We sell cameras and travel gear online. Our customers want a foldable camera quadcopter drone that goes in a jacket pocket or day bag, flies itself steadily and sends live video to a phone. Many are first-time pilots. In many of our markets a heavier aircraft brings registration and tests, so the mass limit decides the sale.

The parcel passes through rough hands, and the returns that hurt us are broken blades, arms that have gone slack and batteries forced in the wrong way. Owners must be able to fit new blades at home, and to swap a spare battery outdoors without tools. Opening and folding must also need no tools.

The picture has to stay level while the aircraft leans and turns, and the camera must also look straight down. The drone holds its place by satellite, and by its own sensing close to the ground. It is flown in dry weather.

It must take a standard USB-C charging plug and a microSD card. On top, under a cover, it needs a supply socket for our add-on sensor, which has a three-pole plug of 2.0 mm pitch.

| Target or limit | Value |
|---|---|
| Yearly volume | 100,000 |
| Take-off mass | under 250 g |
| Folded, with blades | 170 × 120 × 75 mm at most |
| Open, over the turning rotors | 380 mm at most on the longest side |
| Hover on one charge | 20 min |
| Full thrust | at least 1.7 times the weight |
| Camera view | 15° above level to straight down |
| Picture held against | 25° of roll, 15° of heading |
| Force at an arm's end to fold it | 2 N at most |
| Air temperature | up to 40 °C |
| Cost, packed | about US$55 |

The designer's answer:

**What 250 g and 20 minutes demand**

1. **Loads.** At a design mass of 249 g the weight is 0.249 × 9.81 = 2.44 N, so each rotor carries 0.61 N in hover. The thrust target asks for 1.04 N a rotor.

2. **Rotors of 140 mm.** Motors 200 mm apart across and 158.6 mm apart lengthwise give a swept plan of 340 × 299 mm and leave 18.6 mm between discs. Rotors of 110 mm would shorten the arms, but ideal hover power goes with 1/diameter. They would need 27 % more, and the battery has none to spare.

3. **Motors.** I buy 1503 outrunners of 2,400 rpm/V, which give about 4 mN m an ampere. Hover needs about 7 mN m against 8 continuous. The throttle ends at 3.5 A and 14 mN m, for an estimated 1.2 N. Two 2 × 5 mm ball bearings carry each shaft. The drives are sensorless, which saves parts and wires.

4. **Two cells in series.** Hover takes 33 W: 4.5 A at 7.4 V, but 8.9 A from a single cell, with four times the loss in the same wires. With 10 % kept back, 20 minutes need 33 W × 1/3 h / 0.9 = 12.2 Wh. Two 1,500 mAh cells would hold 11.1 Wh and last 18 min. So I buy 1,700 mAh cells of the same size and mass, which hold 12.6 Wh. They may cost more. Their 8 C is 13.6 A, against a peak of 11 A.

**Folding 340 mm into a pocket**

5. **Arms on two levels.** Fixed arms can't meet the folded limit. Four arms on one level would lie side by side. With the rear pair outside, the width is 108 + 2 × 10.4 = 129 mm, over the limit. So the front arms' undersides lie at 44.3 mm and the rear ones' at 15.3 mm. The rear rotors fold in under the head, their blades about 4 mm below the chin. The front legs swing across the rear arms' place, so the rear arms must fold first.

6. **A sprung cam in each hinge.** A clamped friction joint is simpler, but it goes slack as the plastic creeps, and slack arms come back as returns. Here a spring presses an acetal cam with 40° lobes into notches on the hub. Before friction it holds 10 N × 3.4 mm × tan 40° = 29 mN m, twice the motor's peak. The notches lie slightly past the stops, so the cam keeps pushing the arm home. All four hinges share one cam, spring, pin and shim, which serves the cost.

7. **Hinge pin.** Full thrust puts 1.2 N × 88 mm = 106 N mm on a front hinge, or about 15 N at each end of its 7 mm hub. A 2 mm steel pin, pressed 3.9 mm into the lower shell, is stressed to at most 106 / 0.785 = 135 MPa, which steel carries. Creep of the ABS round it has to be tested. The hub is reamed to 2.03 mm, so the arm rocks by only 0.03/7, a quarter of a degree.

8. **Arms as channels.** A closed tube would need a long core and wires threaded blind. I mould a PC-ABS channel, 10.4 × 10.8 mm with 1.2 mm walls, lay the wires in from below and screw on a cover. The wires pass round the hinge's tube and out of a window in the hub. The front covers carry hollow legs, which hold the antennas and help to keep the camera off the ground.

9. **Blades.** Polycarbonate blades turn freely on shoulder screws, fold by hand and straighten when they spin. The owner replaces one with a hex key.

**A body built round a sliding battery**

10. **Two ABS shells.** Their seam drops from 42.5 mm at the head to 15 mm at the rear hinges, so it passes both levels of hinge. Six screws from below close it. Carbon plates with a separate skin could be stiffer, but the cost aim and 100,000 a year favour moulded shells that are structure and skin in one.

11. **Pack from the tail.** A built-in battery would be lighter but can't be swapped outdoors. The pack slides into a middle frame and is held by two side latches. A tooth in the body and a groove in the case stop it upside down. A hood on the frame backs the contacts, so the push doesn't load their solder joints. The cells have 2 mm over them for swelling. The frame's walls are 0.9 mm, which saves 1.8 g against 1.2 mm; only the front one, which stops the pack, is thicker.

12. **Boards and heat.** The flight board lies under the pack with a downward camera, and the video board above it. The image processor and Wi-Fi module give off 0.9 + 0.7 = 1.6 W into a 31 × 38 mm aluminium spreader. Air enters through eleven slots in the chin and leaves through nine in the tail, about 100 mm² each way. The satellite receiver sits forward under the hood. Its antenna is 2 mm thick instead of 4, and the four boards are 0.6 mm instead of 0.8, which together saves 5.2 g.

13. **Top socket.** A snap hatch covers the add-on's socket, meant for 7.4 V behind a 0.5 A fuse. The buyer must confirm that voltage and the add-on's mass.

**A level picture**

14. **Three driven axes.** Two would leave heading shake in the picture. Small direct-drive motors avoid gear play. On the roll axis the tilt motor hangs off-centre: 2.7 g × 12.5 mm gives 0.33 mN m, against 1.2 continuous and 2.5 peak. The leads run through the hollow yaw and roll shafts. Two lugs stop the yaw at ±23°.

15. **Soft mount.** Four silicone dampers carry the gimbal. I estimate its natural frequency at 60 Hz, about half the rotors' 113 Hz in hover.

**How the pieces are made**

- Shells, hatch, nose panel, middle frame, battery case, button and camera case: moulded ABS. Main walls are 1.2 to 1.3 mm, the middle frame's 0.9 mm, and inside corners rounded. Slides form the tail openings and the battery tunnel.
- Arms, arm covers and gimbal structure: moulded PC-ABS.
- Lenses, light guides and blades: moulded polycarbonate. The blades stay at 1.0 mm or more, except at the trailing edge, so that the mould fills.
- Hinge cams and battery latches: moulded acetal, which slides on ABS and PC-ABS.
- Dampers and feet: pressed silicone and EPDM.
- Springs: coiled stainless wire. Blade screws: cold-headed and rolled. Spreader: stamped. Cell pad: die-cut. Four circuit boards: 0.6 mm FR4, etched, placed and reflowed.
- Bought: motors, cells, camera module, receiver, switches, connectors, pins and other screws.

**Assembly and service**

1. Build the gimbal from its plate outward and hang it on the lower shell's dampers.
2. Press in the hinge pins, add shims and screw down the flight board.
3. Wire and close each arm, set it on its pin and plug it in while the board lies open.
4. Screw in the middle frame with the video board, then slide in the battery, switched off.
5. Add cams, springs and the lit nose.
6. Fit the light guides and the receiver to the upper shell, close it, drive its screws, snap in the hatch and fit the blades by hand of rotation.
7. Calibrate, weigh, hover, fold, strap and pack.

The owner changes blades and battery. Repairs inside the body start with the six shell screws.

**Check against the brief**

| Target | Verdict |
|---|---|
| Under 250 g | To be tested: about 249 g on the tally, which is the design mass. Thicker boards, satellite antenna and frame walls would add 2.6 + 2.6 + 1.8 = 7 g and miss the limit at 256 g. About 112 g of the tally is estimates for bought parts, so the first article must be weighed before any such claim. Drop and reception tests have to show what the thin frame and antenna cost. An add-on of 1 g or more would miss the limit too, unless as much is saved elsewhere. |
| Folded size | Met: about 149 × 108 × 65 mm, blades laid back, against 170 × 120 × 75 |
| Open size | Met: 340 mm against 380 |
| 20 min hover | To be tested: 12.6 Wh × 0.9 / 33 W = 20.6 min with 10 % kept back, but the 33 W is an estimate. The cells' capacity, mass and peak current have to be tested too. |
| Thrust 1.7 | To be tested: 4 × 1.2 / 2.44 = 2.0 |
| Camera view | Met in level hover: 20° up against 15°, 90° down. Missed when leaning: over 5° nose-down loses the 15°, any nose-up loses straight down. The tilt range must grow at both ends. |
| Roll and heading | Met in travel: ±30° and ±23° against 25° and 15° |
| Fold force | To be tested: about 0.7 N estimated |
| 40 °C | To be tested: board temperature unmeasured |
| US$55 | Not costed; shared hinge parts, sensorless drives and moulded shells serve it |
| 100,000 a year | Not shown: the processes suit it, but moulding and assembly times have to be worked out |
| USB-C, microSD, add-on plug | To be tested: there is an opening for each, but the sockets on the boards behind are not modelled and must be drawn in first |
| Broken blades, slack arms | To be tested: drops in the packed box, and repeated folding |
| Battery wrong way | To be tested: the tooth overlaps an upturned pack by 1.3 mm, but must withstand a hard push |
| No tools | Met: arms and both latches (5.4 N each) work by hand |
| Live video, holding place | To be tested in flight; near the ground the height rests on a barometer, and if that drifts too far a range sensor must be added |

Weak spots I accept: thick blades cost some power and mass. The motor plugs run at their full 3.5 A rating at top throttle. That one stays open: their heating must be measured, or larger plugs fitted. Folded blades swing freely, so the box holds a hook-and-loop strap of 15 × 400 mm (not in the model yet). The drone is packed with it round the middle, where it crosses all eight blades, and the owner keeps it for pocket and bag.

One I don't accept is a jammed motor that overheats. The pack's protection and 15 A fuse alone would let a 3.5 A motor do so. So the flight board senses each motor's current and shuts off one that draws it for half a second without turning, for a few more parts. This cut-off has to be tested on a held rotor.

design.py (build123d, millimetres) builds the pieces and their assembly, and ends with product, the parts list, where each made piece names the folder of its shop programs. Its other words: bodies: what moves as one, the first standing still; joins: how the copies of a body hold; joints: a tree, each at 0 in the pose drawn; stops: copies that meet at the end of a range; followers: pushed along until they touch; springs: their two ends; cables: drawn only; order: each copy with the way it comes from, and how far; show: about six seconds of the product at work; yearly: how many are made in a year; spec: the ratings, loads, sizes and flows of such a product; drives: what moves each axis; balances: it walks, flies, swims or balances. Part 1 of 3:

FILE: design.py
"""The nose points to -y; the aircraft's left side is +x."""

import functools
import math

from build123d import *


WALL, FLANK_WALL = 1.2, 1.3  # all housings; the tall flanks that the hand grips
DRAFT, ROUND_DRAFT = 0.7, 1.3
SHUT_OFF = 3  # the lean of a notch's edges, where cavity and core shut on each other
COVE, RIB_ROOT = WALL / 2, WALL / 4  # radii of inside corners: between walls, and at the foot of a rib
GATE_ROOM = 0.6  # left free for a gate's vestige
PLAY, BLEND, HOOD_BLEND, LEAD_IN = 0.1, 0.6, 0.9, 0.3
PILOT, CLEAR, HEAD_ROOM, BOSS = 1.1, 1.7, 3.1, 3.4  # for tapping screws 1.4
SIDES = (1, -1)

# Rotors and arms
MOTOR_X, MOTOR_Y = 100, 79.3
SWEEP = 31  # an open arm stands this far from square
ARM = {"front": 88, "rear": 85}  # hinge to motor
ARM_Z = {"front": 44.3, "rear": 15.3}  # underside
FOLD = {"front": 116, "rear": 118}
AFT = {"front": -1, "rear": 1}
ARM_W, ARM_H, HUB_H = 10.4, 10.8, 7
HUB_T, STOP_REACH = 1.9, 9  # the top of the hub; from the hinge to where the open arm bears on the body
FOLDED_STOP = {"front": (21.9, 9.8), "rear": (12.5, HUB_H)}  # where the folded arm's stop ends: from the hinge, and how high the arm is there
HUB_WINDOW = (72, 120, 165, 212)
STEP_BACK, STEP_RUN, STEP_POINT = 65, 4, 4  # the arrow-shaped step: from the motor, its ramp, its point
POD_D, POD_H, DECK_Z = 21, 7.5, 5.3
COVER_SCREWS = (27, 60)  # from the motor
CUP_D, CUP_H = 4.9, 2.5  # sinks a screw's head
POD_CUP_D, POD_CUP_BORE, POD_CUP_FLOOR = 6, 3.9, 1  # the cover's three cups, which the motor screws clamp to the deck; bore to DIN 974
PLUG_WINDOW = (5.6, 4.4)  # in the deck, for the motor's plug: from the motor, and half its width
LEG_TOP, LEG_TIP = (-0.5, -6.6, 9, 5.6), (-0.7, -7, 5, 3.4)  # x and y from the left motor, width, depth; upright for draft
LEG_HOLLOW = 24
ROTOR_ANGLE = 54  # of the blades' line from x
BLADE_PIVOT = 5
BLADE_SWING, BLADE_LEAN = (-127, 127), {"front": 8, "rear": 15}  # until it meets the other blade's hub; as stowed
BLADE_HUB_D, BLADE_HUB_H = 7.4, 4.5
BLADE_CUP_D, BLADE_CUP_H = 4.9, 1.2  # leaves a rim that fills
BLADE_Z, BLADE_CAMBER = 2.8, 0.04
BLADE_EDGE, BLADE_LAND, BLADE_BEVEL = 1, 0.5, 0.8  # the least wall in polycarbonate, and the trailing edge's land and bevel
BLADE_NOSE, BLADE_CREST = 0.5, 0.3  # the nose's length, and the thickest place as a share of the chord
BLADE = [  # from the pivot: station, leading edge, trailing edge, pitch angle, thickness
    (2.2, 2.4, -2.4, 24, 1.7), (9, 5.2, -5.2, 23, 1.5), (16, 6.7, -7.5, 20, 1.4), (23, 6.8, -8.8, 17, 1.3), (30, 6.6, -9.3, 15, 1.25),
    (37, 6.3, -9.2, 13, 1.2), (44, 5.8, -8.5, 12, 1.15), (51, 5, -7.2, 11, 1.1), (58, 3.9, -5.3, 10, 1.1), (65, 2.4, -2.8, 9, 1.1)]
SHOULDER_D, SHOULDER_H, BLADE_THREAD, BLADE_HEAD_D, BLADE_HEAD_H, BLADE_KEY, BLADE_SOCKET = 2.8, 3.5, 2.4, 4, 1, 1.5, 1.2
THREAD_RELIEF = 0.4  # in the bell, for the blade screw's run-out

# Outrunner 1503, 9 teeth and 12 magnets
BELL_D, MOTOR_H, BELL_Z, BELL_CAP = 19, 9.7, 2.6, 2.4
BASE_D, BASE_H, TUBE_D, MOUNT_CIRCLE, MOUNT_CLEAR = 15.6, 2.2, 6.2, 12, 1.9  # three holes M1.6
STATOR_D, STACK, STACK_Z, TEETH, POLES = 15, 3, 3.3, 9, 12
SHAFT_D, BEARING_D, BEARING_H, BEARING_Z = 2, 5, 2.3, (0.6, 4.8)  # bearings 682

# Arm hinge: a spring of 10 to 13 N presses a greased face cam's lobes on the flanks of the hub's notches. It holds the arm on its stop with
# about 60 mN m, four times what the motor and the air put on it, and lets go at about 0.7 N on the pod. The pin is pressed into the lower
# shell and the hub is reamed, so the arm rocks by a quarter of a degree
PIN_D, PIN_L, PIN_BELOW, SHIM = 2, 16, 4.2, 0.3
PIN_PRESS, HUB_BORE, PIN_BOSS, HUB_ROOM = 0.02, PIN_D + 0.03, 4.6, 11.2
CAM_L, CAM_W, CAM_R, CAM_T, CAM_GAP = 9, 6, 1, 1.1, 0.3
CAM_LIFT, CAM_RIDE, LOBE_ROOT, LOBE_TIP, LOBE_FLANK = 0.5, 0.25, 2.8, 0.5, 40  # a lobe rests CAM_RIDE up its flank, which takes up the play
SPIGOT_D, SPIGOT_H = 4, 0.9  # on the cam; it centres the spring while the shell is closed
SPRING_SEAT = 5.2  # above the hub
HINGE_SPRING = dict(wire=0.6, outer=5.4, active_coils=2, free_length=5.8, fitted_length=SPRING_SEAT - CAM_T - CAM_GAP)

# Body
SEAM_HIGH, SEAM_LOW, SEAM_SLOPE = 42.5, 15, (-22, 23)  # the shells' seam, and the y where it leaves and reaches these levels
HALF_W, BELLY_Z, BELLY_HALF, BELLY_FRONT, CHIN_Z = 21, 4, 17.5, -31, 40
HEAD_PLAN = [(0, -87.4, 62), (27.7, -78, 5.5), (30.3, -52, 100), (30.4, -23.2, 1.5), (14.8, -3, 0)]
NOSE_LEAN = 7
ROOF_COVES = [(17, 10, 59.5), (19.5, 10, 56.5), (22, -15, 58.5)]  # inside corners at both edges of the roof's chamfer and at the head's back
HEAD_COVES = [(27.5, -65, 53.5), (26.5, -42.5, 49), (29, -44, 49), (29, -28, 53.5)]  # inside corners under the hood's bevel, at the stop's ribs and the tower
HOLLOW_END = -40  # of the hollow under the head
CHIN_LIP, CHIN_LIP_END, CHIN_TABS, CHIN_TAB_H = 1.05, -67, (14, 18), 1.2
TAIL_PLAN = [(HALF_W, 53.8, 2), (0, 55.4, 150)]
ROOF = [(-94, 53, 95), (-74.5, 58.4, 95), (-55, 61, 100), (-35.5, 61.8, 100), (-16, 62, 115),
        (3.5, 61.9, 140), (23, 61.4, 180), (42.5, 60.6, 230), (62, 59.4, 270)]  # y, height, crown radius
HOOD_BEVEL = [(-80, 28, 53.6, 24), (-16, 28, 58.6, 46)]  # y, a point x and z on it, its slope
ROOF_CHAMFER = [(-20, 18.2, 60.7, 55), (60, 17.3, 60.0, 48)]
BRACKET_PLAN = [(17, 22, 0), (32.6, 27.3, 1.5), (32.6, 43, 1.5), (17, 46.4, 0)]
BRACKET_TOP, BRACKET_SLOPE, BRACKET_Z = 30.3, 10, 11.8
TONGUE_X, TONGUE_Y, TONGUE_H = HALF_W + 0.35, (25, 29.8), 1.2  # ties the flank to the lower shell ahead of each rear hinge
CHEEK = [(-30, 14.5), (-34.6, 19.5), (-38, 25), (-44, 31), (-51, 35.5), (-60, 40)]
HATCH_HALF, HATCH_Y, HATCH_R = 13.1, (-31.3, 2.8), 3
NAIL_HALF, NAIL_GAP = 5, 0.9
NAIL_SCOOP = 1.6  # in the seat, under the notch
WELL_Z, HOOK_W, HOOK_T, HOOK_ROOT, BARB = 54.8, 5, 1, 60.3, 0.3  # the accessory socket's well; the hooks bend to 1.5 % strain
SCRIBE = [(-31, -17.7), (0, -24), (31, -17.7)]  # the fine line across the hood
STRIPE_W, STRIPE_END = 3.4, -35.5
STRIPE_FRONT, KEEL_Z, KEEL_END, STRIPE_NOTCHES = -74.3, 54.4, -62, range(-60, -35, 3)  # the light guide under the stripe
STRIPE_LAMPS, LIGHT_TAB = (1.6, 55.2), (4, 56.3)  # x and z, on the back of the light board
STRIP_PLAN = [(14, 38.5, 0.4), (18.9, 34, 0.4), (18.9, 52.8, 0.8), (14, 53.2, 0.4)]
STRIP_WINDOW, STRIP_T, STRIP_SINK = (14.8, 16.8, 39.5, 51), 1, 0.7
PANEL_HALF, LIGHT_W = 25.6, 1.15  # at the seam
GRILLE = [(4, 47, 53.2), (6.2, 46.8, 52.8), (8.4, 46.6, 52.3), (10.6, 47.8, 52)]  # x, from z, to z; 1 mm of plastic between the bars
BROW = [(0, 44.5), (11.8, 44.5), (14.4, 51), (23.2, 51)]
LOW_BROW = (15.6, 23.3, 48.3)
SHELL_SCREWS = [(21.9, -72, SEAM_HIGH), (25.8, -45, SEAM_HIGH), (23, 42, SEAM_LOW)]
EAR_T, EAR_HALF, EAR_TAIL = 1.1, 2.4, 2
PANEL_RIBS = [(8, -80.35, 54.3), (20, -77.5, 53.2)]  # under the hood, behind the nose panel's top edge: x, their face and their foot
FOOT_L, FOOT_W, FEET = 12, 4.5, [(14.5, 34, 90), (-14.5, 34, 90), (0, -22, 0)]
VENT_PITCH, VENT_ROWS = 3, (-7, 2, 11)
AIR_SLOT, INLET_Y, OUTLET_Z = 1.6, (-39, -33), (50.2, 57.2)  # air comes in under the chin, passes the video board and leaves at the tail
FLOW_AT, LAMP_AT = (0, 27), (4, 43)

# Battery, middle frame and boards
PACK_HALF, PACK_Z, PACK_Y, PACK_SEAM, CAP_Y = 15.2, (18.5, 43.3), -20, 23.6, 47
CELL, CELL_Y, PACK_GATE_X = (27, 56.5, 8.8), -10, 9.5  # 2 is left over the cells, 11 % of the stack, for them to swell
PACK_BOARD_Z, PACK_BOARD_HALF, FOAM = 21.4, 11.6, 0.5
PACK_STEP, WELD_BEAD = 0.4, (0.45, 0.3)  # the seam's tongue; the width and height of its energy director
GROOVE_X, GROOVE_Z, GROOVE_PLAY = (12.4, 15.4), 20.1, 0.3  # along one lower edge: a tooth at the mouth stops a pack that is upside down
LATCH_Z, LATCH_H, LATCH_Y, LATCH_TRAVEL, LATCH_SEAT, LATCH_ARM = 32.3, 17.2, (48.5, 52.3), 1.4, 13, (17.2, 18.5)
LATCH_BACK, LATCH_BARB, LATCH_LEG, LATCH_LEG_T = 19.2, 19.7, (14.6, 19.58), 1.1
LATCH_MIDDLE = sum(LATCH_Y) / 2
LATCH_SPRING = dict(wire=0.4, outer=3.2, active_coils=6, free_length=8, fitted_length=LATCH_BACK - LATCH_SEAT)  # 3.1 to 5.4 N
KEY_X, KEY_Y, KEY_TRAVEL, KEY_STEM, KEY_FLANGE = 6.5, 51, 0.2, 1.9, 2.1  # the flange stands 0.35 off the case, so the key is never held down
USB_X, USB_Y = -4.5, 51.15  # USB Type-C: the mouth lies under 0.45 behind the case, so that the plug's grip lets it go home
FRAME_Y, TUNNEL_PLAY, FRAME_WALL = (PACK_Y - WALL, 42), 0.25, 0.9  # the front wall, which stops the pack, is thicker
BOARD = 0.6
FLIGHT_Z, FLIGHT_PLAN = 11.5, (17, -26.5, 47)
BELLY_SCREWS, FLIGHT_SCREWS = [(13, -2.5), (13, 23)], [(0, -13.5), (0, 36)]
VIDEO_Z, VIDEO_PLAN, VIDEO_SCREWS = 48.4, (17, -22, 52.4), [(13, -9), (13, 35)]
CARD_SLOT, CARD_Z = (11.6, 1.5), VIDEO_Z - 0.65  # for a microSD card, 11 x 1
CARD_NOTCH = (8, 1.8)  # under the slot and narrower than the card: a fingernail draws the card out by its ridge
SOC_AT, SOC_W, SOC_H, PAD_T, PAD_SQUEEZE = (0, 14), 10, 0.9, 2, 0.2
WIFI_AT, WIFI, WIFI_PAD_T = (0, 35), (12.2, 13, 1.7), 1
SPREADER, SPREADER_AT, SPREADER_R, SPREADER_SCREWS = (31, 38, 0.5), (0, 22), 2, [(12.5, 24.5)]
GPS_AT, GPS_Z, GPS_SCREW_X = -49, 52, 12.5
LIGHT_Y, LIGHT_SCREW, LIGHT_PLAN = -76.2, (16.2, 45.4), (18.6, 43.2, 53.2)
LIGHT_MIDDLE = sum(LIGHT_PLAN[1:]) / 2
PLUG_HALF, PLUG_Y, PLUG_BLADES = 5.6, (-24.5, -21.4), (-3.75, -1.25, 1.25, 3.75)
PLUG_TOP, HOOD_Z, HOOD_PLAY = PACK_SEAM + 2, 14, 0.03  # the frame's hood backs the plug up to its top
WIRE, THIN_WIRE, LOOM, CELL_WIRE = 0.8, 0.6, 1.2, 1.5
BUNDLE, BUNDLE_PITCH = 0.8, 0.85  # the gimbal's leads, side by side in its shafts
MOTOR_SOCKETS, MOTOR_PITCH, MOTOR_PADS = {"front": (11.3, -16), "rear": (11.3, 36.5)}, 1.5, 2.8  # on the flight board, left side
ACCESSORY_Y, TAIL_LAMPS = -14, [(15.5, 42.5), (15.5, 48)]
SOCKETS = {"link": (0, 43.5), "receiver": (-11, 12.5), "control antenna": (13, 3.5),
           "link up": (3, 47.5), "lights": (-13.5, -18.2), "video antenna": (-9.5, 45.5),
           "camera": (0.2, 1), "yaw": (-10, -2.5), "roll": (-5.5, -4), "tilt": (10, -2.5)}
CELL_PADS, SOCKET_PINS_Y = [(x, -13.2) for x in (-6.8, 0, 6.8)], -16.6
LIGHT_WIRES = [(-1.1, 0), (1.1, 0)]  # plus, minus

# Gimbal
TILT_Y, GIMBAL_Z, YAW_Y = -69, 18, -61.5
LENS_X, FACE_Y, BACK_Y, CAMERA_HALF = -2.7, -82, -61, (12.4, 8.8)
RECESS, LENS_HOLE, LENS_OPENING, GLASS_T = 0.7, 4.4, (4.4, 3.9), 0.4
TOP_PANEL, DRUM_RING, SEAM_DEPTH = (8, -72), 6, 0.2  # the sunk panel on the camera: half its width and its end; the ring on each drum
DRUM_D, FORK_IN, FORK_OUT, FORK_COVER, FORK_H, FORK_BACK = 14.2, 12.7, 16, 1.6, 10.6, -54.5
FORK_SCREW = (-60.2, -2.5)  # y, and z from the axis
ROLL_BACK, ROLL_SCREW_Z = FORK_BACK + 11, GIMBAL_Z - 4.4  # where the roll arm's cover lies, and its screw
PANCAKE_D, PANCAKE_H, PANCAKE_CIRCLE, PANCAKE_BORE, PANCAKE_FLAT = 11, 7, 7, 3, 4.7  # two holes M1.4 at each end
JOURNAL_D, LEAD_WAY = 5.4, 2.8
YAW_STOP, YAW_LUG, YAW_LUG_Z = 23, (4.08, 5.6, 8.5, 11.5), 33.8  # two lugs that the roll arm meets, and on which it is homed
CAMERA_SCREWS, SENSOR_Y = [(6, 4), (-8.4, -4.2)], -70.6
NECK_Z, PAD_Z, PLATE_Z, PLATE_T = 32.8, 35.3, 36.3, 2
NECK_HALF, NECK_FOOT, NECK_TIP = 4, 30.4, YAW_Y + 1.9  # two gussets beside the leads tie the roll arm's column to its yaw cup
DAMPER_X, DAMPER_Y, DAMPER_NECK, DAMPER_BORE, DAMPER_BULB = 13.5, (-70.5, -47), 3.8, 2.6, 3.8
DAMPER_H = SEAM_HIGH - PLATE_Z + 2 * WALL

CUT, KEEP = Mode.SUBTRACT, Mode.INTERSECT


def tan(degrees):
    return math.tan(math.radians(degrees))


def polar(radius, degrees):
    return radius * math.cos(math.radians(degrees)), radius * math.sin(math.radians(degrees))


def rect(x0, x1, y0, y1, radius=0):
    (x0, x1), (y0, y1) = sorted((x0, x1)), sorted((y0, y1))
    return [(x0, y0, radius), (x1, y0, radius), (x1, y1, radius), (x0, y1, radius)]


def both(half):
    """The whole of an outline that is given for x >= 0."""
    return [*half, *((-x, *rest) for x, *rest in reversed(half) if x)]


def pairs(places):
    return [(side * x, *rest) for x, *rest in places for side in SIDES]


def outline(corners, inset=0.0, z=0.0, least=0.2):
    """A closed wire through corners (x, y, radius), moved inward by inset: one number, or one for each side. No radius shrinks under least."""
    points, count = [Vector(c[0], c[1], z) for c in corners], len(corners)
    hand = math.copysign(1, sum(points[k - 1].cross(points[k]).Z for k in range(count)))
    insets = [hand * i for i in (inset if isinstance(inset, list) else [inset] * count)]
    ways = [(points[(k + 1) % count] - points[k]).normalized() for k in range(count)]
    turns = []
    for k, corner in enumerate(corners):
        a, b = ways[k - 1], ways[k]
        turn = a.cross(b).Z
        tip = points[k] + (b * insets[k - 1] - a * insets[k]) / turn
        if len(corner) < 3 or not corner[2]:
            turns.append([tip])
            continue
        radius = max(corner[2] - math.copysign(1, turn) * (insets[k - 1] + insets[k]) / 2, least)
        half = math.acos(a.dot(b)) / 2
        turns.append([tip - a * radius * math.tan(half), tip + (b - a).normalized() * radius * (1 / math.cos(half) - 1), tip + b * radius * math.tan(half)])
    edges = []
    for k, turn in enumerate(turns):
        edges += [Edge.make_three_point_arc(*turn)] if len(turn) == 3 else []
        edges.append(Edge.make_line(turn[-1], turns[(k + 1) % count][0]))
    return Wire(edges)


def prism(corners, z0, z1, inset=0.0, draft=DRAFT, on=Plane.XY):
    """An outline drawn at z0 and extruded to z1, narrowing by the draft."""
    if not draft:
        return on * Solid.extrude(Face(outline(corners, inset, z0)), (0, 0, z1 - z0))
    return on * Solid.make_loft([outline(corners, inset, z0), outline(corners, inset + abs(z1 - z0) * tan(draft), z1)], ruled=True)


def prism_x(corners, x0, x1, inset=0.0, draft=0):
    return prism(corners, x0, x1, inset, draft, Plane.YZ)


def prism_y(corners, y0, y1, inset=0.0, draft=DRAFT):
    return prism(corners, -y0, -y1, inset, draft, Plane.XZ)


def peg(x, y, d, z0, z1, draft=ROUND_DRAFT, on=Plane.XY):
    """A round boss or hole, d across at z0, narrowing toward z1 by the draft."""
    start, length = Plane((x, y, z0), x_dir=(1, 0, 0), z_dir=(0, 0, math.copysign(1, z1 - z0))), abs(z1 - z0)
    return on * (Solid.make_cone(d / 2, d / 2 - length * tan(draft), length, start) if draft else Solid.make_cylinder(d / 2, length, start))


def peg_x(y, z, d, x0, x1, draft=ROUND_DRAFT):
    return peg(y, z, d, x0, x1, draft, Plane.YZ)


def peg_y(x, z, d, y0, y1, draft=ROUND_DRAFT):
    return peg(x, z, d, -y0, -y1, draft, Plane.XZ)


def lead_in(x, y, d, z, way):
    """The chamfer at the mouth of a bore that runs up (1) or down (-1) from z."""
    return peg(x, y, d + 2 * LEAD_IN, z, z + way * 1.5 * LEAD_IN, 45)


def box(x0, x1, y0, y1, z0, z1):
    return prism(rect(x0, x1, y0, y1), z0, z1, draft=0)


def coved(solid, edges, radius=COVE):
    """A room with these edges rounded, so that the walls round it meet in a radius."""
    return solid.solid().fillet(radius, edges)


def edges_at(solid, *places):
    """The edge nearest to each place, and to its mirror image."""
    edges = solid.edges()
    return list(dict.fromkeys(min(edges, key=lambda edge: edge.distance_to(place)) for place in pairs(places)))


def and_mirror(shape):
    return [shape, shape.mirror(Plane.YZ)]


def handed(shape, side, about=Plane.YZ):
    return shape if side > 0 else shape.mirror(about)


def hinge_at(end, side=1):
    run, rise = polar(ARM[end], SWEEP)
    return side * (MOTOR_X - run), AFT[end] * (MOTOR_Y - rise)


def arm_angle(end, side=1):
    return AFT[end] * SWEEP if side > 0 else 180 - AFT[end] * SWEEP


def arm_place(end, side=1):
    return Pos(*hinge_at(end, side), ARM_Z[end]) * Rot(0, 0, arm_angle(end, side))


# The body's skin. Each solid is given for a depth below the outer surface, so that a shell is the one less the other.


@functools.cache
def roof(depth=0.0):
    """All that lies under the crowned roof."""
    sections, half = [], 38
    for y, top, radius in ROOF:
        top -= depth
        edge = top - radius + math.sqrt(radius**2 - half**2)
        corners = [(half, y, edge), (half, y, 0), (-half, y, 0), (-half, y, edge)]
        sections.append(Wire([Edge.make_three_point_arc(corners[-1], (0, y, top), corners[0]), *(Edge.make_line(a, b) for a, b in zip(corners, corners[1:]))]))
    return Solid.make_loft(sections)


def bevels(rows, depth):
    """What a bevel along each side of the roof takes away."""
    sections = []
    for y, x, z, slope in rows:
        z -= depth / math.cos(math.radians(slope))
        sections.append(Wire.make_polygon([(x - 9, y, z + 9 * tan(slope)), (x + 8, y, z - 8 * tan(slope)), (x + 8, y, 80), (x - 9, y, 80)]))
    return and_mirror(Solid.make_loft(sections, ruled=True))


@functools.cache
def head_walls(depth=0.0):
    plan = both(HEAD_PLAN)
    leans = [NOSE_LEAN, 1.5, 1.5, *[DRAFT] * (len(plan) - 6), 1.5, 1.5, NOSE_LEAN]
    depths = [depth * (FLANK_WALL / WALL if 1 < k < len(plan) - 2 else 1) for k in range(len(plan))]
    return Solid.make_loft([outline(plan, [d + (z - SEAM_HIGH) * tan(lean) for d, lean in zip(depths, leans)], z) for z in (32, 65)], ruled=True)


def trunk_plan(front):
    return both([(HALF_W, front, 0), *TAIL_PLAN])


@functools.cache
def trunk(depth=0.0):
    walls = prism(trunk_plan(-19), 10, 65, depth * FLANK_WALL / WALL - (SEAM_HIGH - 10) * tan(DRAFT))
    return walls.cut(*bevels(ROOF_CHAMFER, depth))


def bracket(depth=0.0):
    top = BRACKET_TOP - depth
    slope = prism_y([(10, 0), (40, 0), (40, top - (40 - HALF_W) * tan(BRACKET_SLOPE)), (10, top + (HALF_W - 10) * tan(BRACKET_SLOPE))], 15, 55, draft=0)
    plan = [(x, y, radius and radius + depth * 0.75) for x, y, radius in BRACKET_PLAN]
    block = (prism(plan, 10, 35, depth - (SEAM_LOW - 10) * tan(DRAFT)) & slope).solid()
    return block.fillet(BLEND, block.faces().sort_by(Axis.Z)[-1].edges().sort_by(Axis.X)[1:])


def nose_opening(play=0.0):
    return prism(rect(-PANEL_HALF, PANEL_HALF, -92, -70), 33, 64, play - (SEAM_HIGH - 33) * tan(SHUT_OFF), SHUT_OFF)


@functools.cache
def upper_body(depth=0.0, open_nose=False):
    head = head_walls(depth)
    if open_nose:
        head = head.fuse(nose_opening())
    body = (head.fuse(trunk(depth)) & roof(depth)).solid()
    if not depth:
        body = body.fillet(HOOD_BLEND, [edge for edge in body.edges() if edge.center().Y < HEAD_PLAN[3][1] - 2 and edge.bounding_box().min.Z > 45])
    return body.cut(*bevels(HOOD_BEVEL, depth)).fuse(*and_mirror(bracket(depth)))


def under_seam(shift=0.0):
    """All that lies under the seam between the two shells."""
    tail = PACK_Z[0] - 2 * PLAY
    seam = [(-150, SEAM_HIGH), (SEAM_SLOPE[0], SEAM_HIGH), (SEAM_SLOPE[1], SEAM_LOW), (CAP_Y - 0.7, SEAM_LOW), (CAP_Y - 0.4, tail), (150, tail)]
    return prism_x([*((y, z + shift) for y, z in seam), (150, -60), (-150, -60)], -90, 90)


@functools.cache
def tub(depth=0.0, corner=0.0):
    """The belly: upright sides, and a wide chamfer down to the floor. corner: a radius for its upright corners."""
    plan, knee = [(x, y, radius or corner) for x, y, radius in trunk_plan(BELLY_FRONT)], SEAM_LOW + 0.4 - depth * 0.15
    drop, tuck = (SEAM_HIGH - knee) * tan(DRAFT), HALF_W - BELLY_HALF
    floor = [depth * 0.75 + t for t in (tuck, tuck + 1, tuck + 1, tuck, tuck + 1.5)]
    rows = [(floor, BELLY_Z + depth), (depth + drop, knee), (depth - 5 * tan(DRAFT), SEAM_HIGH + 5)]
    return Solid.make_loft([outline(plan, inset, z, corner or 0.2) for inset, z in rows], ruled=True)


def pocket(end):
    """The room that a left arm sweeps. Its two edges are the stops; they lean, and meet the arm where its top backs its side."""
    reach, (folded_reach, folded_top), turn = 27, FOLDED_STOP[end], -AFT[end]
    opened, folded = (ARM_W / 2 + 0.03 + top * (tan(SHUT_OFF) - tan(DRAFT)) for top in (HUB_H, folded_top))
    first, last = Vector(0, -turn * opened), Vector(*polar(folded, turn * (FOLD[end] + 90)))
    fan = [first - Vector(1, 0), first + Vector(reach, 0), Vector(*polar(reach * 1.5, turn * FOLD[end] / 2)),
           last + Vector(*polar(folded_reach + folded_top * tan(SHUT_OFF), turn * FOLD[end])), last - Vector(*polar(1, turn * FOLD[end]))]
    fan = prism([(p.X, p.Y) for p in fan], -12, 14, -12 * tan(SHUT_OFF), SHUT_OFF)
    ramp = ARM[end] - STEP_BACK - STEP_RUN - STEP_POINT - 0.6
    section = Face(Wire.make_polygon([(0, 0, -13), (45, 0, -13), (45, 0, ARM_H + 0.4),
                                      (ramp + STEP_RUN, 0, ARM_H + 0.4), (ramp, 0, HUB_H + 0.3), (0, 0, HUB_H + 0.3)]))
    under = Solid.revolve(section, 360, Axis.Z) if end == "front" else box(-50, 50, -50, 50, -13, HUB_H + 0.3)
    return arm_place(end) * (fan & under)


def stop_ribs(end):
    """What backs a left arm's open stop and ties it to the tower and the screw post"""
    out, foot = AFT[end] * ARM_W / 2, (SEAM_HIGH if end == "front" else SEAM_LOW) - ARM_Z[end]
    if end == "rear":
        return [arm_place(end) * prism(rect(0, STOP_REACH, out / 2, out + 3.6), foot, foot + 20, draft=-1) & box(HALF_W, 40, 0, 60, 0, 40)]
    return [arm_place(end) * prism(plan, foot, foot + 20, draft=-0.6)
            for plan in (rect(1.5, STOP_REACH + 2, out + 0.1, out - WALL), rect(6, 6 + WALL, out, out - 3))]


def flank(y0, y1, z):
    """The left flank, carried on inside the rear bracket down to z"""
    return prism(rect(HALF_W - 2, TONGUE_X, y0, y1), z, BRACKET_TOP - WALL / 2, draft=-0.5).cut(trunk(WALL))


def tongue_rebate(play=PLAY):
    return box(HALF_W - 3, TONGUE_X + play, TONGUE_Y[0] - play, TONGUE_Y[1] + play, SEAM_LOW - TONGUE_H - play, SEAM_LOW + 1)


def cam_plan(play=0.0):
    return rect(-CAM_W / 2 - play, CAM_W / 2 + play, -CAM_L / 2 - play, CAM_L / 2 + play, CAM_R + play)


def hatch_plan():
    return rect(-HATCH_HALF, HATCH_HALF, *HATCH_Y, HATCH_R)


def hook_places():
    """The y of each hook's outer face, and the way its barb points."""
    return (HATCH_Y[0] + 2.6, -1), (HATCH_Y[1] - 2.6, 1)


@functools.cache
def scribe():
    line = [Edge.make_three_point_arc(*((x, y + shift, 52) for x, y in SCRIBE)) for shift in (-0.2, 0.2)]
    band = Wire([*line, *(Edge.make_line(line[0] @ t, line[1] @ t) for t in (0, 1))])
    return Solid.extrude(Face(band), (0, 0, 14)).cut(roof(0.15))


def stripe_plan():
    return rect(-STRIPE_W / 2, STRIPE_W / 2, -91, STRIPE_END, 0.8)


def shoulder(depth):
    """All that lies under the roof and its left chamfer."""
    return roof(depth).cut(bevels(ROOF_CHAMFER, depth)[0])


def strip_recess(depth=STRIP_SINK, play=2 * PLAY):
    return prism(STRIP_PLAN, 54, 65, -play, 0).cut(shoulder(depth))


def battery_mouth():
    return prism(rect(-30, 30, CAP_Y - 0.4, 90), 10, PACK_Z[1] + 0.2, 0, 0.5)


def tail_slots():
    """The microSD slot with its lead-in and nail notch, and the air's outlet above it"""
    (width, height), (tail, _) = CARD_SLOT, TAIL_PLAN[1][1:]
    card = rect(-width / 2, width / 2, CARD_Z - height / 2, CARD_Z + height / 2, 0.3)
    notch = rect(-CARD_NOTCH[0] / 2, CARD_NOTCH[0] / 2, CARD_Z - height / 2 - CARD_NOTCH[1], CARD_Z, 0.6)
    outlets = [rect(k * VENT_PITCH - AIR_SLOT / 2, k * VENT_PITCH + AIR_SLOT / 2, *OUTLET_Z, 0.6) for k in range(-4, 5)]
    return [*(prism_y(slot, tail - 3, tail + 1, draft=0) for slot in (card, notch, *outlets)), prism_y(card, tail - 0.9, tail + 1, draft=-35)]


def upper_hollow():
    """The inside of the upper shell, less all that hangs from its roof"""
    left = []
    for end in ARM:  # towers for the hinge cams
        x, y = hinge_at(end)
        plan = rect(x - CAM_W / 2 - 1.2, x + 7, y - CAM_L / 2 - 1.2, y + CAM_L / 2 + 1.2, CAM_R + 1.2)
        left += [prism(plan, ARM_Z[end] + HUB_H + 0.3, ARM_Z[end] + 20, draft=-1), *stop_ribs(end)]
    for k, (x, y, z) in enumerate(SHELL_SCREWS):  # screw posts
        foot = z + (EAR_T if k == 0 else 0)
        left.append(prism(rect(HALF_W - 0.2, x + BOSS / 2, y - 2.2, y + 7, 1), foot, foot + 20, draft=-1) if z == SEAM_LOW else
                    peg(x, y, BOSS, foot, foot + 20, -1))
    left.append(peg(GPS_SCREW_X, GPS_AT, BOSS, GPS_Z + BOARD, 64, -ROUND_DRAFT))
    for x, y in (SHELL_SCREWS[0][:2], (GPS_SCREW_X, GPS_AT)):  # the free-standing posts flare into the roof
        root, normal = max(roof(WALL).find_intersection_points(Axis((x, y, 0), (0, 0, 1))), key=lambda crossing: crossing[0].Z)
        left.append(peg(0, 0, BOSS - 1, -1.3, COVE, -45, Plane(root, z_dir=normal)))
    left += [prism_x([(y, 60), (y, z + 0.5), (y + LEAD_IN, z), (y + 1.8, z), (y + 1.9, 60)], x - 0.55, x + 0.55) for x, y, z in PANEL_RIBS]
    catch = prism(rect(LATCH_ARM[1] + 0.3, 23, CAP_Y - 1.3, CAP_Y + 2), SEAM_LOW + 8, 62, draft=-0.5)  # for the battery's latch
    stay = prism(rect(HALF_W - 3.1, HALF_W + 2, SEAM_SLOPE[1] - 0.7, SEAM_SLOPE[1] + 0.6), SEAM_LOW + 2, 62, draft=-0.5)  # behind the bracket
    left += [catch, stay & trunk(WALL / 2), strip_recess(WALL + STRIP_SINK, WALL + 2 * PLAY)]  # the last keeps the wall under the tail strip
    with BuildPart() as hollow:
        add(upper_body(WALL, True))
        fillet(edges_at(hollow.part, *ROOF_COVES), COVE)
        add([prism(hatch_plan(), WELL_Z, 64, -WALL, -1), *(copy for solid in left for copy in and_mirror(solid))], mode=CUT)
    return hollow.part


def cam_room(end):
    """In a tower: the cam's way, the spring's seat and the pin's bore"""
    top = ARM_Z[end] + HUB_H
    ceiling = top + CAM_GAP + CAM_T + CAM_LIFT + 2 * PLAY
    sleeve = ceiling + SPIGOT_H - PLAY
    with BuildPart() as room:
        add([prism(cam_plan(PLAY), top, ceiling, draft=0), prism(cam_plan(PLAY + 0.6), top, top + 0.7, draft=45)])
        add([peg(0, 0, CAM_W + PLAY, top, top + SPRING_SEAT), lead_in(0, 0, CAM_W + PLAY, ceiling, 1) & prism(cam_plan(PLAY), top, ceiling + 1, draft=0)])
        add(peg(0, 0, SPIGOT_D, top + SPRING_SEAT + 0.2, sleeve, 4), mode=CUT)  # its taper leads the spring on
        add([peg(0, 0, PIN_D, top, top + SPRING_SEAT, 0), lead_in(0, 0, PIN_D, sleeve, 1)])
    return [Pos(x, y) * room.part for x, y in pairs([hinge_at(end)])]


def make_upper_shell():
    hollow, cam_rooms = upper_hollow(), [*cam_room("front"), *cam_room("rear")]
    with BuildPart() as shell:
        add(upper_body())
        add([scribe(), *and_mirror(strip_recess())], mode=CUT)
        add(prism(hatch_plan(), 55, 65, draft=0).cut(roof(WALL - 0.05)), mode=CUT)  # the hatch's seat
        well = prism(hatch_plan(), 65, WELL_Z + WALL, 1)
        add(coved(well, well.edges().group_by(Axis.Z)[0]), mode=CUT)
        add(box(-NAIL_HALF, NAIL_HALF, HATCH_Y[1] - 2, HATCH_Y[1] - 0.05, 57, 65).cut(roof(WALL + NAIL_SCOOP)), mode=CUT)
        add(hollow, mode=CUT)
        front, over_hub = hinge_at("rear")[1] - CAM_L / 2 - WALL, ARM_Z["rear"] + HUB_H + 0.3
        tie = prism(rect(HALF_W - 0.5, HALF_W + 4, front + 0.05, front + WALL), over_hub, BRACKET_TOP - WALL, draft=-0.5)  # flank to tower
        add([copy for web in (flank(SEAM_SLOPE[1] + 1, TONGUE_Y[1] - 1, SEAM_LOW), flank(TONGUE_Y[0], CAP_Y - 2, over_hub), tie) for copy in and_mirror(web)])
        add(under_seam(), mode=CUT)
        add(and_mirror(flank(*TONGUE_Y, SEAM_LOW - TONGUE_H)))
        add([*and_mirror(pocket("front")), *and_mirror(pocket("rear")), battery_mouth(), *tail_slots()], mode=CUT)
        add([peg(x, y, HUB_ROOM, SEAM_LOW, over_hub, DRAFT) for x, y in pairs([hinge_at("rear")])], mode=CUT)
        pilots = [*(peg(x, y, PILOT, z, z + 6.2, 0) for x, y, z in pairs(SHELL_SCREWS)),
                  *(peg(x, y, PILOT, GPS_Z, GPS_Z + 5.8, 0) for x, y in pairs([(GPS_SCREW_X, GPS_AT)]))]
        hook_slots = [box(-HOOK_W / 2 - 0.3, HOOK_W / 2 + 0.3, y + way * 0.05, y - way * 2.2, WELL_Z - 1, 59) for y, way in hook_places()]
        socket = box(-5, 5, ACCESSORY_Y - 3, ACCESSORY_Y + 3, WELL_Z - 1, 59)  # for an accessory
        lights = [prism(stripe_plan(), 54.5, 65, draft=0), *and_mirror(prism(rect(*STRIP_WINDOW, 0.5), 56, 65, draft=0))]
        add([*cam_rooms, *pilots, *hook_slots, socket, *lights], mode=CUT)
        under_roof = [(HATCH_HALF + WALL, ACCESSORY_Y), (0, TAIL_PLAN[1][1] - 2)]  # well and tail
        fillet(edges_at(shell.part, *((x, y, roof_z(y, WALL, x)) for x, y in under_roof), *HEAD_COVES), COVE)
        ribs = [(HALF_W - FLANK_WALL, y, VIDEO_Z) for y in (SEAM_SLOPE[1] - 1, SEAM_SLOPE[1] + 1, CAP_Y - 1.5, CAP_Y + 2.2)]  # stays and catches
        roots = [(HALF_W + 0.2, hinge_at("rear")[1], BRACKET_TOP - down) for down in (0, WALL)]  # of the bracket, over and under its top
        seats = [(hinge_at(end)[0] - CAM_W / 2, hinge_at(end)[1], ARM_Z[end] + HUB_H + SPRING_SEAT) for end in ARM]  # of the springs
        fillet(edges_at(shell.part, *ribs, *roots, *seats), RIB_ROOT)
    return shell.part


def make_hatch():
    with BuildPart() as hatch:
        add(prism(hatch_plan(), 55, 65, PLAY * 1.5, 0) & roof())
        add(roof(WALL - 0.05), mode=CUT)
        for y, way in hook_places():  # snap hooks: the front one is square, the rear one lets go at 45 degrees
            ledge = [(0, WELL_Z), (BARB + 0.05, WELL_Z - BARB - 0.05)] if way > 0 else [(0, WELL_Z - 0.15), (BARB + 0.05, WELL_Z - 0.15)]
            profile = [(0.8, 61.3), (0.8, HOOK_ROOT), (0, HOOK_ROOT), *ledge,
                       (BARB + 0.05, WELL_Z - 0.7), (-0.25, WELL_Z - 1.9), (-HOOK_T, WELL_Z - 1.9), (-HOOK_T - 0.1, 61.3)]
            add(prism_x([(y + way * u, z) for u, z in profile], -4, 4) & prism(rect(-HOOK_W / 2, HOOK_W / 2, y - 3, y + 3), 61.5, WELL_Z - 2.4))
        add(box(-NAIL_HALF, NAIL_HALF, HATCH_Y[1] - NAIL_GAP, HATCH_Y[1] + 1, 58, 65), mode=CUT)  # nail notch
        add(scribe(), mode=CUT)
    return hatch.part


def roof_z(y, depth, x=0.0):
    return max(place.Z for place, _ in roof(depth).find_intersection_points(Axis((x, y, 0), (0, 0, 1))))


def make_stripe_guide():
    under = 2 * WALL + PLAY
    with BuildPart() as guide:
        add(prism(stripe_plan(), 50, 65, PLAY, 0) & roof(-0.2) & head_walls(0.05))
        fillet(guide.faces().sort_by(Axis.Z)[-1].edges().sort_by(Axis.Y)[0], HOOD_BLEND)
        add(roof(WALL + 0.05), mode=CUT)
        add(prism(rect(-3.4, 3.4, STRIPE_FRONT, STRIPE_END + 1.5), 50, 65, draft=0).cut(roof(under)) & roof(WALL))  # flange
        wedge = prism_x([(STRIPE_FRONT, KEEL_Z), (KEEL_END, roof_z(KEEL_END, under - PLAY)), (KEEL_END, 62), (STRIPE_FRONT, 62)], -2.8, 2.8)
        add(wedge & roof(under - 0.5))  # its front face takes the light of two LEDs and leads it aft
        for y in STRIPE_NOTCHES:  # they turn the light up through the stripe
            z = roof_z(y, under)
            add(prism_x([(y - 0.6, z - 0.3), (y, z + 0.3), (y + 0.6, z - 0.3)], -STRIPE_W / 2, STRIPE_W / 2), mode=CUT)
    return guide.part


def make_tail_strip(side):
    with BuildPart() as strip:
        add(prism(STRIP_PLAN, 55, 65, -0.1, 1) & shoulder(STRIP_SINK - STRIP_T))
        add(shoulder(STRIP_SINK), mode=CUT)
        add(prism(rect(*STRIP_WINDOW, 0.5), 61, 57, 0.06) & shoulder(STRIP_SINK - 0.3))  # light pipe
        if side < 0:
            mirror(about=Plane.YZ, mode=Mode.REPLACE)
    return strip.part


def grille(inset, y0, y1):
    """The nose's light bars, through the panel along y."""
    half = LIGHT_W / 2
    line = [Vector(x, z) for x, z in [*((-x, z) for x, z in reversed(BROW[1:])), *BROW[1:]]]
    ways = [(b - a).normalized() for a, b in zip(line, line[1:])]
    normals = [Vector(-w.Y, w.X) for w in ways]
    offsets = [normals[0], *((a + b) / (1 + a.dot(b)) for a, b in zip(normals, normals[1:])), normals[-1]]
    turns = [0, *(a.cross(b).Z for a, b in zip(ways, ways[1:])), 0]
    edges = [[(*tuple(p + n * half * way)[:2], 1.8 - math.copysign(half, t) * way if t else 0.5) for p, n, t in zip(line, offsets, turns)] for way in SIDES]
    bars = [edges[0] + edges[1][::-1], rect(-STRIPE_W / 2, STRIPE_W / 2, 46.2, 60, 0.5)]
    bars += [rect(x - half, x + half, z0, z1, 0.5) for x, z0, z1 in pairs(GRILLE)]
    bars += [rect(side * LOW_BROW[0], side * LOW_BROW[1], LOW_BROW[2] - half, LOW_BROW[2] + half, 0.5) for side in SIDES]
    return [prism_y(bar, y0, y1, inset, 0) for bar in bars]


def make_nose_panel():
    post_x, post_y, _ = SHELL_SCREWS[0]
    with BuildPart() as panel:
        add(head_walls().cut(head_walls(WALL)) & nose_opening(2 * PLAY) & box(-30, 30, -95, -70, SEAM_HIGH, 60))
        add(roof(WALL + PLAY), mode=KEEP)
        add(bevels(HOOD_BEVEL, WALL + PLAY), mode=CUT)
        add(grille(0, -95, -70), mode=CUT)
        for side in SIDES:  # ears under the nose screws, and bosses for the light board
            add(prism_y(rect(side * post_x - EAR_HALF, side * post_x + EAR_HALF, SEAM_HIGH, SEAM_HIGH + EAR_T), post_y + EAR_TAIL, -82, 0.03, -0.5)
                & head_walls(WALL / 2) & box(-30, 30, -90, -60, SEAM_HIGH - 1, 50))
            add(prism(rect(side * post_x - CLEAR / 2, side * post_x + CLEAR / 2, post_y - CLEAR / 2, post_y + 5, 0.8), 40, 46, draft=0), mode=CUT)
            add(peg_y(side * LIGHT_SCREW[0], LIGHT_SCREW[1], BOSS - 0.4, LIGHT_Y, -84, -1) & head_walls(WALL / 2))
            add(peg_y(side * LIGHT_SCREW[0], LIGHT_SCREW[1], PILOT, LIGHT_Y, LIGHT_Y - 3.9, 0), mode=CUT)
        add(box(-30, 30, -95, -60, 38, SEAM_HIGH), mode=CUT)
    return panel.part


def make_nose_lens():
    face = both([(13, 43.2, 1), (14.2, 47.2, 0.5), (23.8, 47.2, 0.5), (23.8, 52.2, 0.5), (11, 54, 0)])
    with BuildPart() as lens:
        add(head_walls(WALL).cut(head_walls(WALL + 1)) & prism_y(face, -95, -70, draft=0))  # backing
        bars = head_walls(-0.1).cut(head_walls(WALL + 0.5)) & roof(WALL + 2 * PLAY)
        add([bar & bars for bar in grille(PLAY / 2, -95, -70)])
    return lens.part


def belly_holes():
    """Vents, the flow camera's window and the landing lamps' windows"""
    vents = [prism(rect(k * VENT_PITCH - 0.7, k * VENT_PITCH + 0.7, y - 3, y + 3, 0.6), 2, 7, draft=0) for k in range(-3, 4) for y in VENT_ROWS]
    return [*vents, peg(*FLOW_AT, 5.4, 2, 7, 0), *(peg(x, y, 4.6, 2, 7, 0) for x, y in pairs([LAMP_AT]))]


def air_inlets():
    return [prism(rect(k * VENT_PITCH - AIR_SLOT / 2, k * VENT_PITCH + AIR_SLOT / 2, *INLET_Y, 0.6), CHIN_Z - 1, SEAM_HIGH + 1, draft=0) for k in range(-5, 6)]


def nose_stops():
    """The tabs on the chin's lip before the nose panel, and the corners in which its ears lie."""
    x, y, _ = SHELL_SCREWS[0]
    lip, panel = (prism(both(HEAD_PLAN), SEAM_HIGH - 0.5, SEAM_HIGH + CHIN_TAB_H, -out, 0) for out in (CHIN_LIP - 0.03, PLAY))
    side, back = x + EAR_HALF + PLAY, y + EAR_TAIL + PLAY
    corner = [(side, y - 1), (side + WALL, y - 1), (side + WALL, back + WALL), (x - EAR_HALF, back + WALL), (x - EAR_HALF, back), (side, back)]
    return [*and_mirror(lip.cut(panel) & box(*CHIN_TABS, -95, -70, 0, 50)), *and_mirror(prism(corner, SEAM_HIGH - 0.5, SEAM_HIGH + EAR_T - PLAY, draft=0))]


def panel_gate_pocket():
    """In the chin, under the nose panel's wall"""
    front = outline(both(HEAD_PLAN)).bounding_box().min.Y + PLAY
    return prism(rect(-2, 2, front, front + WALL, 0.3), SEAM_HIGH + 1, SEAM_HIGH - GATE_ROOM, draft=0)

def make_lower_shell():
    plan = both(HEAD_PLAN)
    floor = SEAM_HIGH - WALL
    with BuildPart() as shell:
        chin, lip = (Solid.make_loft([outline(plan, (SEAM_HIGH - z) * tan(2) - out, z) for z in (28, SEAM_HIGH + 1)], ruled=True) for out in (0, CHIN_LIP))
        add([chin, lip & box(-40, 40, -95, CHIN_LIP_END, 0, 50)])
        add(under_seam(CHIN_Z - SEAM_HIGH), mode=CUT)
        add(prism(plan, 38, floor, WALL, 5) & prism(rect(-40, 40, -95, HOLLOW_END), 37, 43), mode=CUT)  # hollow under the head
        add(tub())
        cheek = prism_y([(HALF_W - 2, SEAM_HIGH - 0.5), (HALF_W - 0.05, SEAM_HIGH - 0.5), (HALF_W - 0.38, 14), (HALF_W - 1.7, 14)],
                        -70, BELLY_FRONT + 1, draft=0)
        arch = Wire([Edge.make_spline([(10, y, z) for y, z in CHEEK]),
                     *Wire.make_polygon([(10, *CHEEK[-1]), (10, CHEEK[-1][0] - 1, 44), (10, CHEEK[0][0], 44), (10, *CHEEK[0])], close=False).edges()])
        add(and_mirror(cheek & Solid.extrude(Face(arch), (15, 0, 0))))
        add(and_mirror(prism(BRACKET_PLAN, SEAM_LOW, BRACKET_Z, draft=8)))
        add(under_seam(), mode=KEEP)
        room = tub(WALL, 1.5 * COVE)
        add([coved(room, room.edges().group_by(Axis.Z)[0]), *and_mirror(tongue_rebate())], mode=CUT)
        add(nose_stops())
        tooth = prism(rect(GROOVE_X[0], GROOVE_X[1], 51.6, 56), GROOVE_Z - GROOVE_PLAY, 8, GROOVE_PLAY, -DRAFT)  # keys the battery
        add(tooth & tub(WALL / 3))
        for end in ARM:  # hinge seats
            seat, bore = ARM_Z[end] - PIN_BELOW, PIN_D - PIN_PRESS
            for x, y in pairs([hinge_at(end)]):
                add(peg(x, y, PIN_BOSS, seat + 1.2, seat - 1.1, 5))
                if end == "front":
                    add(peg(x, y, 6, SEAM_HIGH - 0.5, ARM_Z[end] - SHIM, 5))
                add([peg(x, y, bore, seat, ARM_Z[end], 0), lead_in(x, y, bore, ARM_Z[end] - SHIM, -1)], mode=CUT)
        for x, y, z in pairs(SHELL_SCREWS):
            add([peg(x, y, CLEAR, z - 4, z + 1, 0), peg(x, y, HEAD_ROOM, z - 4, z - WALL, 0)], mode=CUT)
        for x, y in pairs(BELLY_SCREWS):  # cups that carry the flight board and the frame
            add(peg(x, y, CUP_D + 0.2, FLIGHT_Z, BELLY_Z + 0.5, -1))
            add([peg(x, y, HEAD_ROOM + 0.2, BELLY_Z - 1, FLIGHT_Z - WALL), peg(x, y, CLEAR, BELLY_Z, FLIGHT_Z, 0)], mode=CUT)
        for x, y in FLIGHT_SCREWS:
            add(peg(x, y, BOSS, FLIGHT_Z, BELLY_Z + 0.5, -1))
            add(peg(x, y, PILOT, FLIGHT_Z, FLIGHT_Z - 4, 0), mode=CUT)
        add([peg(x, y, 6.8, BELLY_Z + 0.5, 8, 1).cut(peg(x, y, 4.9, 9, BELLY_Z, 1)) for x, y in pairs([LAMP_AT])])  # lamp shrouds
        add([*belly_holes(), *air_inlets(), panel_gate_pocket()], mode=CUT)
        add(peg(0, YAW_Y, DRUM_D + 3, 39, 44, 0), mode=CUT)
        add([peg(x, y, DAMPER_NECK, 39, 44, 0) for x, y in damper_places()], mode=CUT)
        inner, along, tip = HALF_W - 2, (CHEEK[-1][0] + HOLLOW_END) / 2, CHEEK[-1][0]
        bay = [(0, BELLY_FRONT, CHIN_Z), (inner, BELLY_FRONT, SEAM_HIGH - SEAM_LOW), (inner, (BELLY_FRONT + HOLLOW_END) / 2, CHIN_Z)]
        cheeks = [(0, HOLLOW_END, floor), (inner, along, floor), (HALF_W, along, floor), (HALF_W - 1, tip, floor)]
        for places in (bay, cheeks, [(0, HEAD_PLAN[0][1] + 5, floor), (HALF_W - 1, hinge_at("rear")[1], BRACKET_Z)]):  # under the chin and the brackets
            fillet(edges_at(shell.part, *places), COVE)
    return shell.part


def make_foot():
    with BuildPart() as foot:
        add(prism(rect(-FOOT_L / 2, FOOT_L / 2, -FOOT_W / 2, FOOT_W / 2, 2), BELLY_Z, 0, draft=8))
        fillet(foot.edges().group_by(Axis.Z)[0], 0.6)
    return foot.part


# Arms. Each is built along x from its hinge, with its underside at z = 0. hand is 1 where folding turns it counter-clockwise.


def arm_hand(end, side):
    return -AFT[end] * side


def arm_outer(end, depth=0.0):
    """Hub, beam and motor pod, up to just over the arm's height."""
    length, lean = ARM[end], 2 * tan(ROUND_DRAFT)
    beam = prism(rect(-5, length, -ARM_W / 2, ARM_W / 2), -1, ARM_H + 1, depth - tan(DRAFT)) & box(0, length - 3, -9, 9, -1, 20)
    return beam, peg(0, 0, ARM_W - 2 * depth + lean + 0.3, -1, ARM_H + 1), peg(length, 0, POD_D - 2 * depth + lean, -1, ARM_H + 1)


def arm_top(end, depth=0.0):
    """All that lies under the arm's top: low at the hub, up the arrow-shaped step, and down again round the motor."""
    length, step = ARM[end], ARM[end] - STEP_BACK + depth * 0.4
    low, high = HUB_H - depth, ARM_H - depth
    arrow = [(step - STEP_POINT, 0), (step + STEP_POINT * 0.5, -ARM_W * 0.75), (length + 20, -ARM_W * 0.75),
             (length + 20, ARM_W * 0.75), (step + STEP_POINT * 0.5, ARM_W * 0.75)]
    rise = Solid.make_loft([outline([(x - STEP_RUN, y) for x, y in arrow], 0, low), outline(arrow, 0, high)], ruled=True)
    dish = Solid.make_cone(POD_D / 2 + depth * 0.4, POD_D / 2 + depth * 0.4 + 4, 4.5, Plane((length, 0, POD_H - depth)))
    pod = box(length - 20, length + 20, -15, 15, -2, POD_H - depth)
    return box(-9, length + 20, -15, 15, -2, low).fuse(rise, pod).cut(dish, box(length, length + 30, -16, 16, POD_H - depth, 20))


def arm_room(end):
    """The channel for the wires, open below"""
    beam, hub, pod = arm_outer(end, WALL)
    length = ARM[end]
    beam, pod = beam & arm_top(end, WALL), pod & box(0, 120, -15, 15, -1, DECK_Z - WALL)
    ceiling = [edge for edge in beam.edges() if min(abs(v.Y) for v in edge.vertices()) > ARM_W / 4 and edge.bounding_box().min.Z > DECK_Z]
    under_hub = box(-9, 9, -9, 9, -1, HUB_H - HUB_T)
    neck, hub = beam & under_hub, hub & under_hub
    channel = coved(beam, ceiling).cut(peg(length, 0, BASE_D + 1.4, DECK_Z - WALL, 20, -SHUT_OFF), box(-9, 9, -9, 9, -2, 20))
    return channel.fuse(coved(neck, neck.edges().group_by(Axis.Z)[-1].group_by(Axis.X)[1]), *(coved(room, room.edges().group_by(Axis.Z)[-1]) for room in (hub, pod)))


def hub_window(hand):
    """The hub's skirt is open toward the body, so that the wires lie still while the arm folds"""
    return prism([(0, 0), *(polar(9, hand * angle) for angle in HUB_WINDOW)], -1, HUB_H - HUB_T, -2 * PLAY, SHUT_OFF)


def ridge(start, stop, depth):
    """A radial V across z = 0, its tip depth below."""
    run = (depth + 0.5) / tan(LOBE_FLANK)
    return prism_x([(-LOBE_TIP / 2, -depth), (LOBE_TIP / 2, -depth), (LOBE_TIP / 2 + run, 0.5), (-LOBE_TIP / 2 - run, 0.5)], start, stop)


def hub_ribs(hand):
    """They carry the stop's force from the hub's closed side to the pin"""
    spoke, back = (prism(rect(0, ARM_W / 2 - WALL / 2, -hand * 0.5, hand * side), WALL + PLAY, HUB_H - 1, draft=-0.55) for side in (0.5, 1.1))
    return [Rot(0, 0, hand * HUB_WINDOW[-1]) * back, *(Pos(x, 0) * Rot(0, 0, -hand * 90) * spoke for x in (0, STOP_REACH / 2, STOP_REACH - 0.6))]


def mount_holes():
    return [polar(MOUNT_CIRCLE / 2, 120 * k) for k in range(3)]


def make_arm(end, side, bore=HUB_BORE):
    length, hand = ARM[end], arm_hand(end, side)
    with BuildPart() as arm:
        add(arm_outer(end))
        add(arm_top(end), mode=KEEP)
        fillet([edge for edge in arm.edges() if edge.length > POD_D * 2 and edge.bounding_box().min.Z > DECK_Z], BLEND)
        add(box(-10, 120, -15, 15, -3, 0), mode=CUT)
        add(arm_room(end), mode=CUT)
        seat = peg(length, 0, POD_D - 2 * WALL, POD_H + 1, DECK_Z, 0.5)  # for the motor
        add(coved(seat, seat.edges().group_by(Axis.Z)[0]), mode=CUT)
        for way in SIDES:  # thicker walls where the pod twists the beam
            pad = rect(length - 18, length - 8.4, way * (ARM_W / 2 - WALL - 0.6), way * (ARM_W / 2 - WALL / 2))
            add((prism(pad, WALL + PLAY, ARM_H, draft=-0.55) & arm_top(end, WALL / 2)).cut(peg(length, 0, POD_D - 2 * WALL + 0.2, DECK_Z, 20, 0)))
        add(hub_ribs(hand))
        add(hub_window(hand), mode=CUT)
        add(peg(0, 0, 4, 0, HUB_H - 1, -ROUND_DRAFT))  # tube round the pin
        rib = rect(0, length - COVER_SCREWS[1] - CUP_D / 2 - 1.2, -0.5, 0.5)  # carries the thrust to the tube
        add(prism(rib, WALL + PLAY, ARM_H, draft=-0.55) & arm_top(end, WALL / 2))
        roots = [(STOP_REACH - 2.5, HUB_H - HUB_T), (STOP_REACH + 3, HUB_H - WALL), (length - STEP_BACK + 1, ARM_H - WALL)]
        fillet([min(arm.edges(), key=lambda edge: edge.distance_to((x, way / 2, z))) for x, z in roots for way in SIDES], RIB_ROOT)
        add([peg(0, 0, bore, -1, HUB_H + 1, 0), lead_in(0, 0, PIN_D, 0, 1)], mode=CUT)
        for turned, past in ((0, hand), (FOLD[end], -hand)):  # detent notches, each a little past its stop
            notch = Pos(0, past * CAM_RIDE / tan(LOBE_FLANK), HUB_H) * ridge(LOBE_ROOT - 0.3, CAM_L / 2, CAM_LIFT + CAM_RIDE)
            add([Rot(0, 0, half + 90 - arm_angle(end, side) - hand * turned) * notch for half in (0, 180)], mode=CUT)
        for back in COVER_SCREWS:
            add(peg(length - back, 0, BOSS - 0.2, CUP_H, ARM_H - 0.5, -ROUND_DRAFT) & arm_top(end, WALL / 2))
            fillet(arm.edges(Select.LAST).filter_by(GeomType.CIRCLE).group_by(Axis.Z)[-1], RIB_ROOT)
            add(peg(length - back, 0, PILOT, CUP_H, CUP_H + 4.7, 0), mode=CUT)
        add([peg(length + x, y, MOUNT_CLEAR, 0, POD_H, 0) for x, y in mount_holes()], mode=CUT)
        add(peg(length, 0, BEARING_D + 0.4, 0, POD_H, 0), mode=CUT)
        start, half = PLUG_WINDOW
        add(prism(rect(length - POD_D, length - start, -half, half, 0.8), 0, POD_H, draft=0) & peg(length, 0, POD_D - 2 * WALL - 0.3, 0, POD_H, 0), mode=CUT)
    return arm.part


def leg_section(side, down, inset=0.0):
    """The front leg's outline at a depth under the arm, in the arm's frame."""
    share = down / ARM_Z["front"]
    x, y, w, d = (a + (b - a) * share for a, b in zip(LEG_TOP, LEG_TIP))
    plan = rect(side * x - w / 2, side * x + w / 2, y - d / 2, y + d / 2, d * 0.42)
    return Pos(ARM["front"], 0) * Rot(0, 0, -arm_angle("front", side)) * outline(plan, inset, -down)


def leg_room(side):
    return Solid.make_loft([leg_section(side, -2, WALL + 0.15), leg_section(side, LEG_HOLLOW, WALL)], ruled=True)


def make_arm_cover(end, side=1):
    length = ARM[end]
    with BuildPart() as cover:
        add(box(0, length, -ARM_W / 2 + WALL + PLAY, ARM_W / 2 - WALL - PLAY, 0, WALL))
        add([peg(0, 0, ARM_W - 2 * (WALL + PLAY) + 0.2, 0, WALL, 0), peg(length, 0, POD_D - 2 * (WALL + PLAY), 0, WALL, 0)])
        add(peg(0, 0, 4.3, -1, 2, 0), mode=CUT)
        for back in COVER_SCREWS:
            add(peg(length - back, 0, CUP_D, WALL / 2, CUP_H, 3))
            add([peg(length - back, 0, HEAD_ROOM, -1, CUP_H - WALL, 0), peg(length - back, 0, CLEAR, 0, CUP_H, 0)], mode=CUT)
        for x, y in mount_holes():
            add(peg(length + x, y, POD_CUP_D + 0.1, WALL / 2, DECK_Z - WALL, 1))
        fillet(cover.edges().group_by(Axis.Z)[-1], COVE)
        if end == "front":
            add(Solid.make_loft([leg_section(side, 0), leg_section(side, ARM_Z[end])], ruled=True))
            fillet(cover.edges().group_by(Axis.Z)[0], 0.8)
            add(leg_room(side), mode=CUT)  # holds the antenna
        for x, y in mount_holes():
            add([peg(length + x, y, POD_CUP_BORE, DECK_Z - WALL - POD_CUP_FLOOR, -LEG_HOLLOW, -0.55), peg(length + x, y, MOUNT_CLEAR, 0, DECK_Z, 0)], mode=CUT)
    return cover.part


def make_hinge_cam():
    """The pin and its two flats guide it; its ends stand clear of the tower, and one carries the gate."""
    end = CAM_L / 2 + PLAY - GATE_ROOM
    with BuildPart() as cam:
        add(prism(rect(-CAM_W / 2, CAM_W / 2, -end, end, CAM_R / 2), CAM_GAP, CAM_GAP + CAM_T, draft=0))
        add([Rot(0, 0, angle) * ridge(LOBE_ROOT, end, CAM_LIFT) for angle in (90, 270)])
        add(peg(0, 0, SPIGOT_D + PLAY, CAM_GAP + CAM_T, CAM_GAP + CAM_T + SPIGOT_H, 5))
        add(peg(0, 0, PIN_D + PLAY, -1, 3, 0), mode=CUT)
    return cam.part


def make_spring(wire, outer, fitted_length, **_):
    with BuildPart() as spring:
        with BuildSketch():
            Circle(outer / 2)
            Circle(outer / 2 - wire, mode=CUT)
        extrude(amount=fitted_length)
    return spring.part


# Blades. Each is built along x from its pivot; spin is 1 where it runs counter-clockwise, toward +y.


def blade_point(row, share, lift=0.0, spin=1):
    """On the camber line, at a share of the chord from the leading edge."""
    x, lead, trail, pitch, _ = row
    y = lead + (trail - lead) * share
    return x, spin * y, BLADE_Z + y * tan(pitch) + 4 * BLADE_CAMBER * (lead - trail) * share * (1 - share) + lift
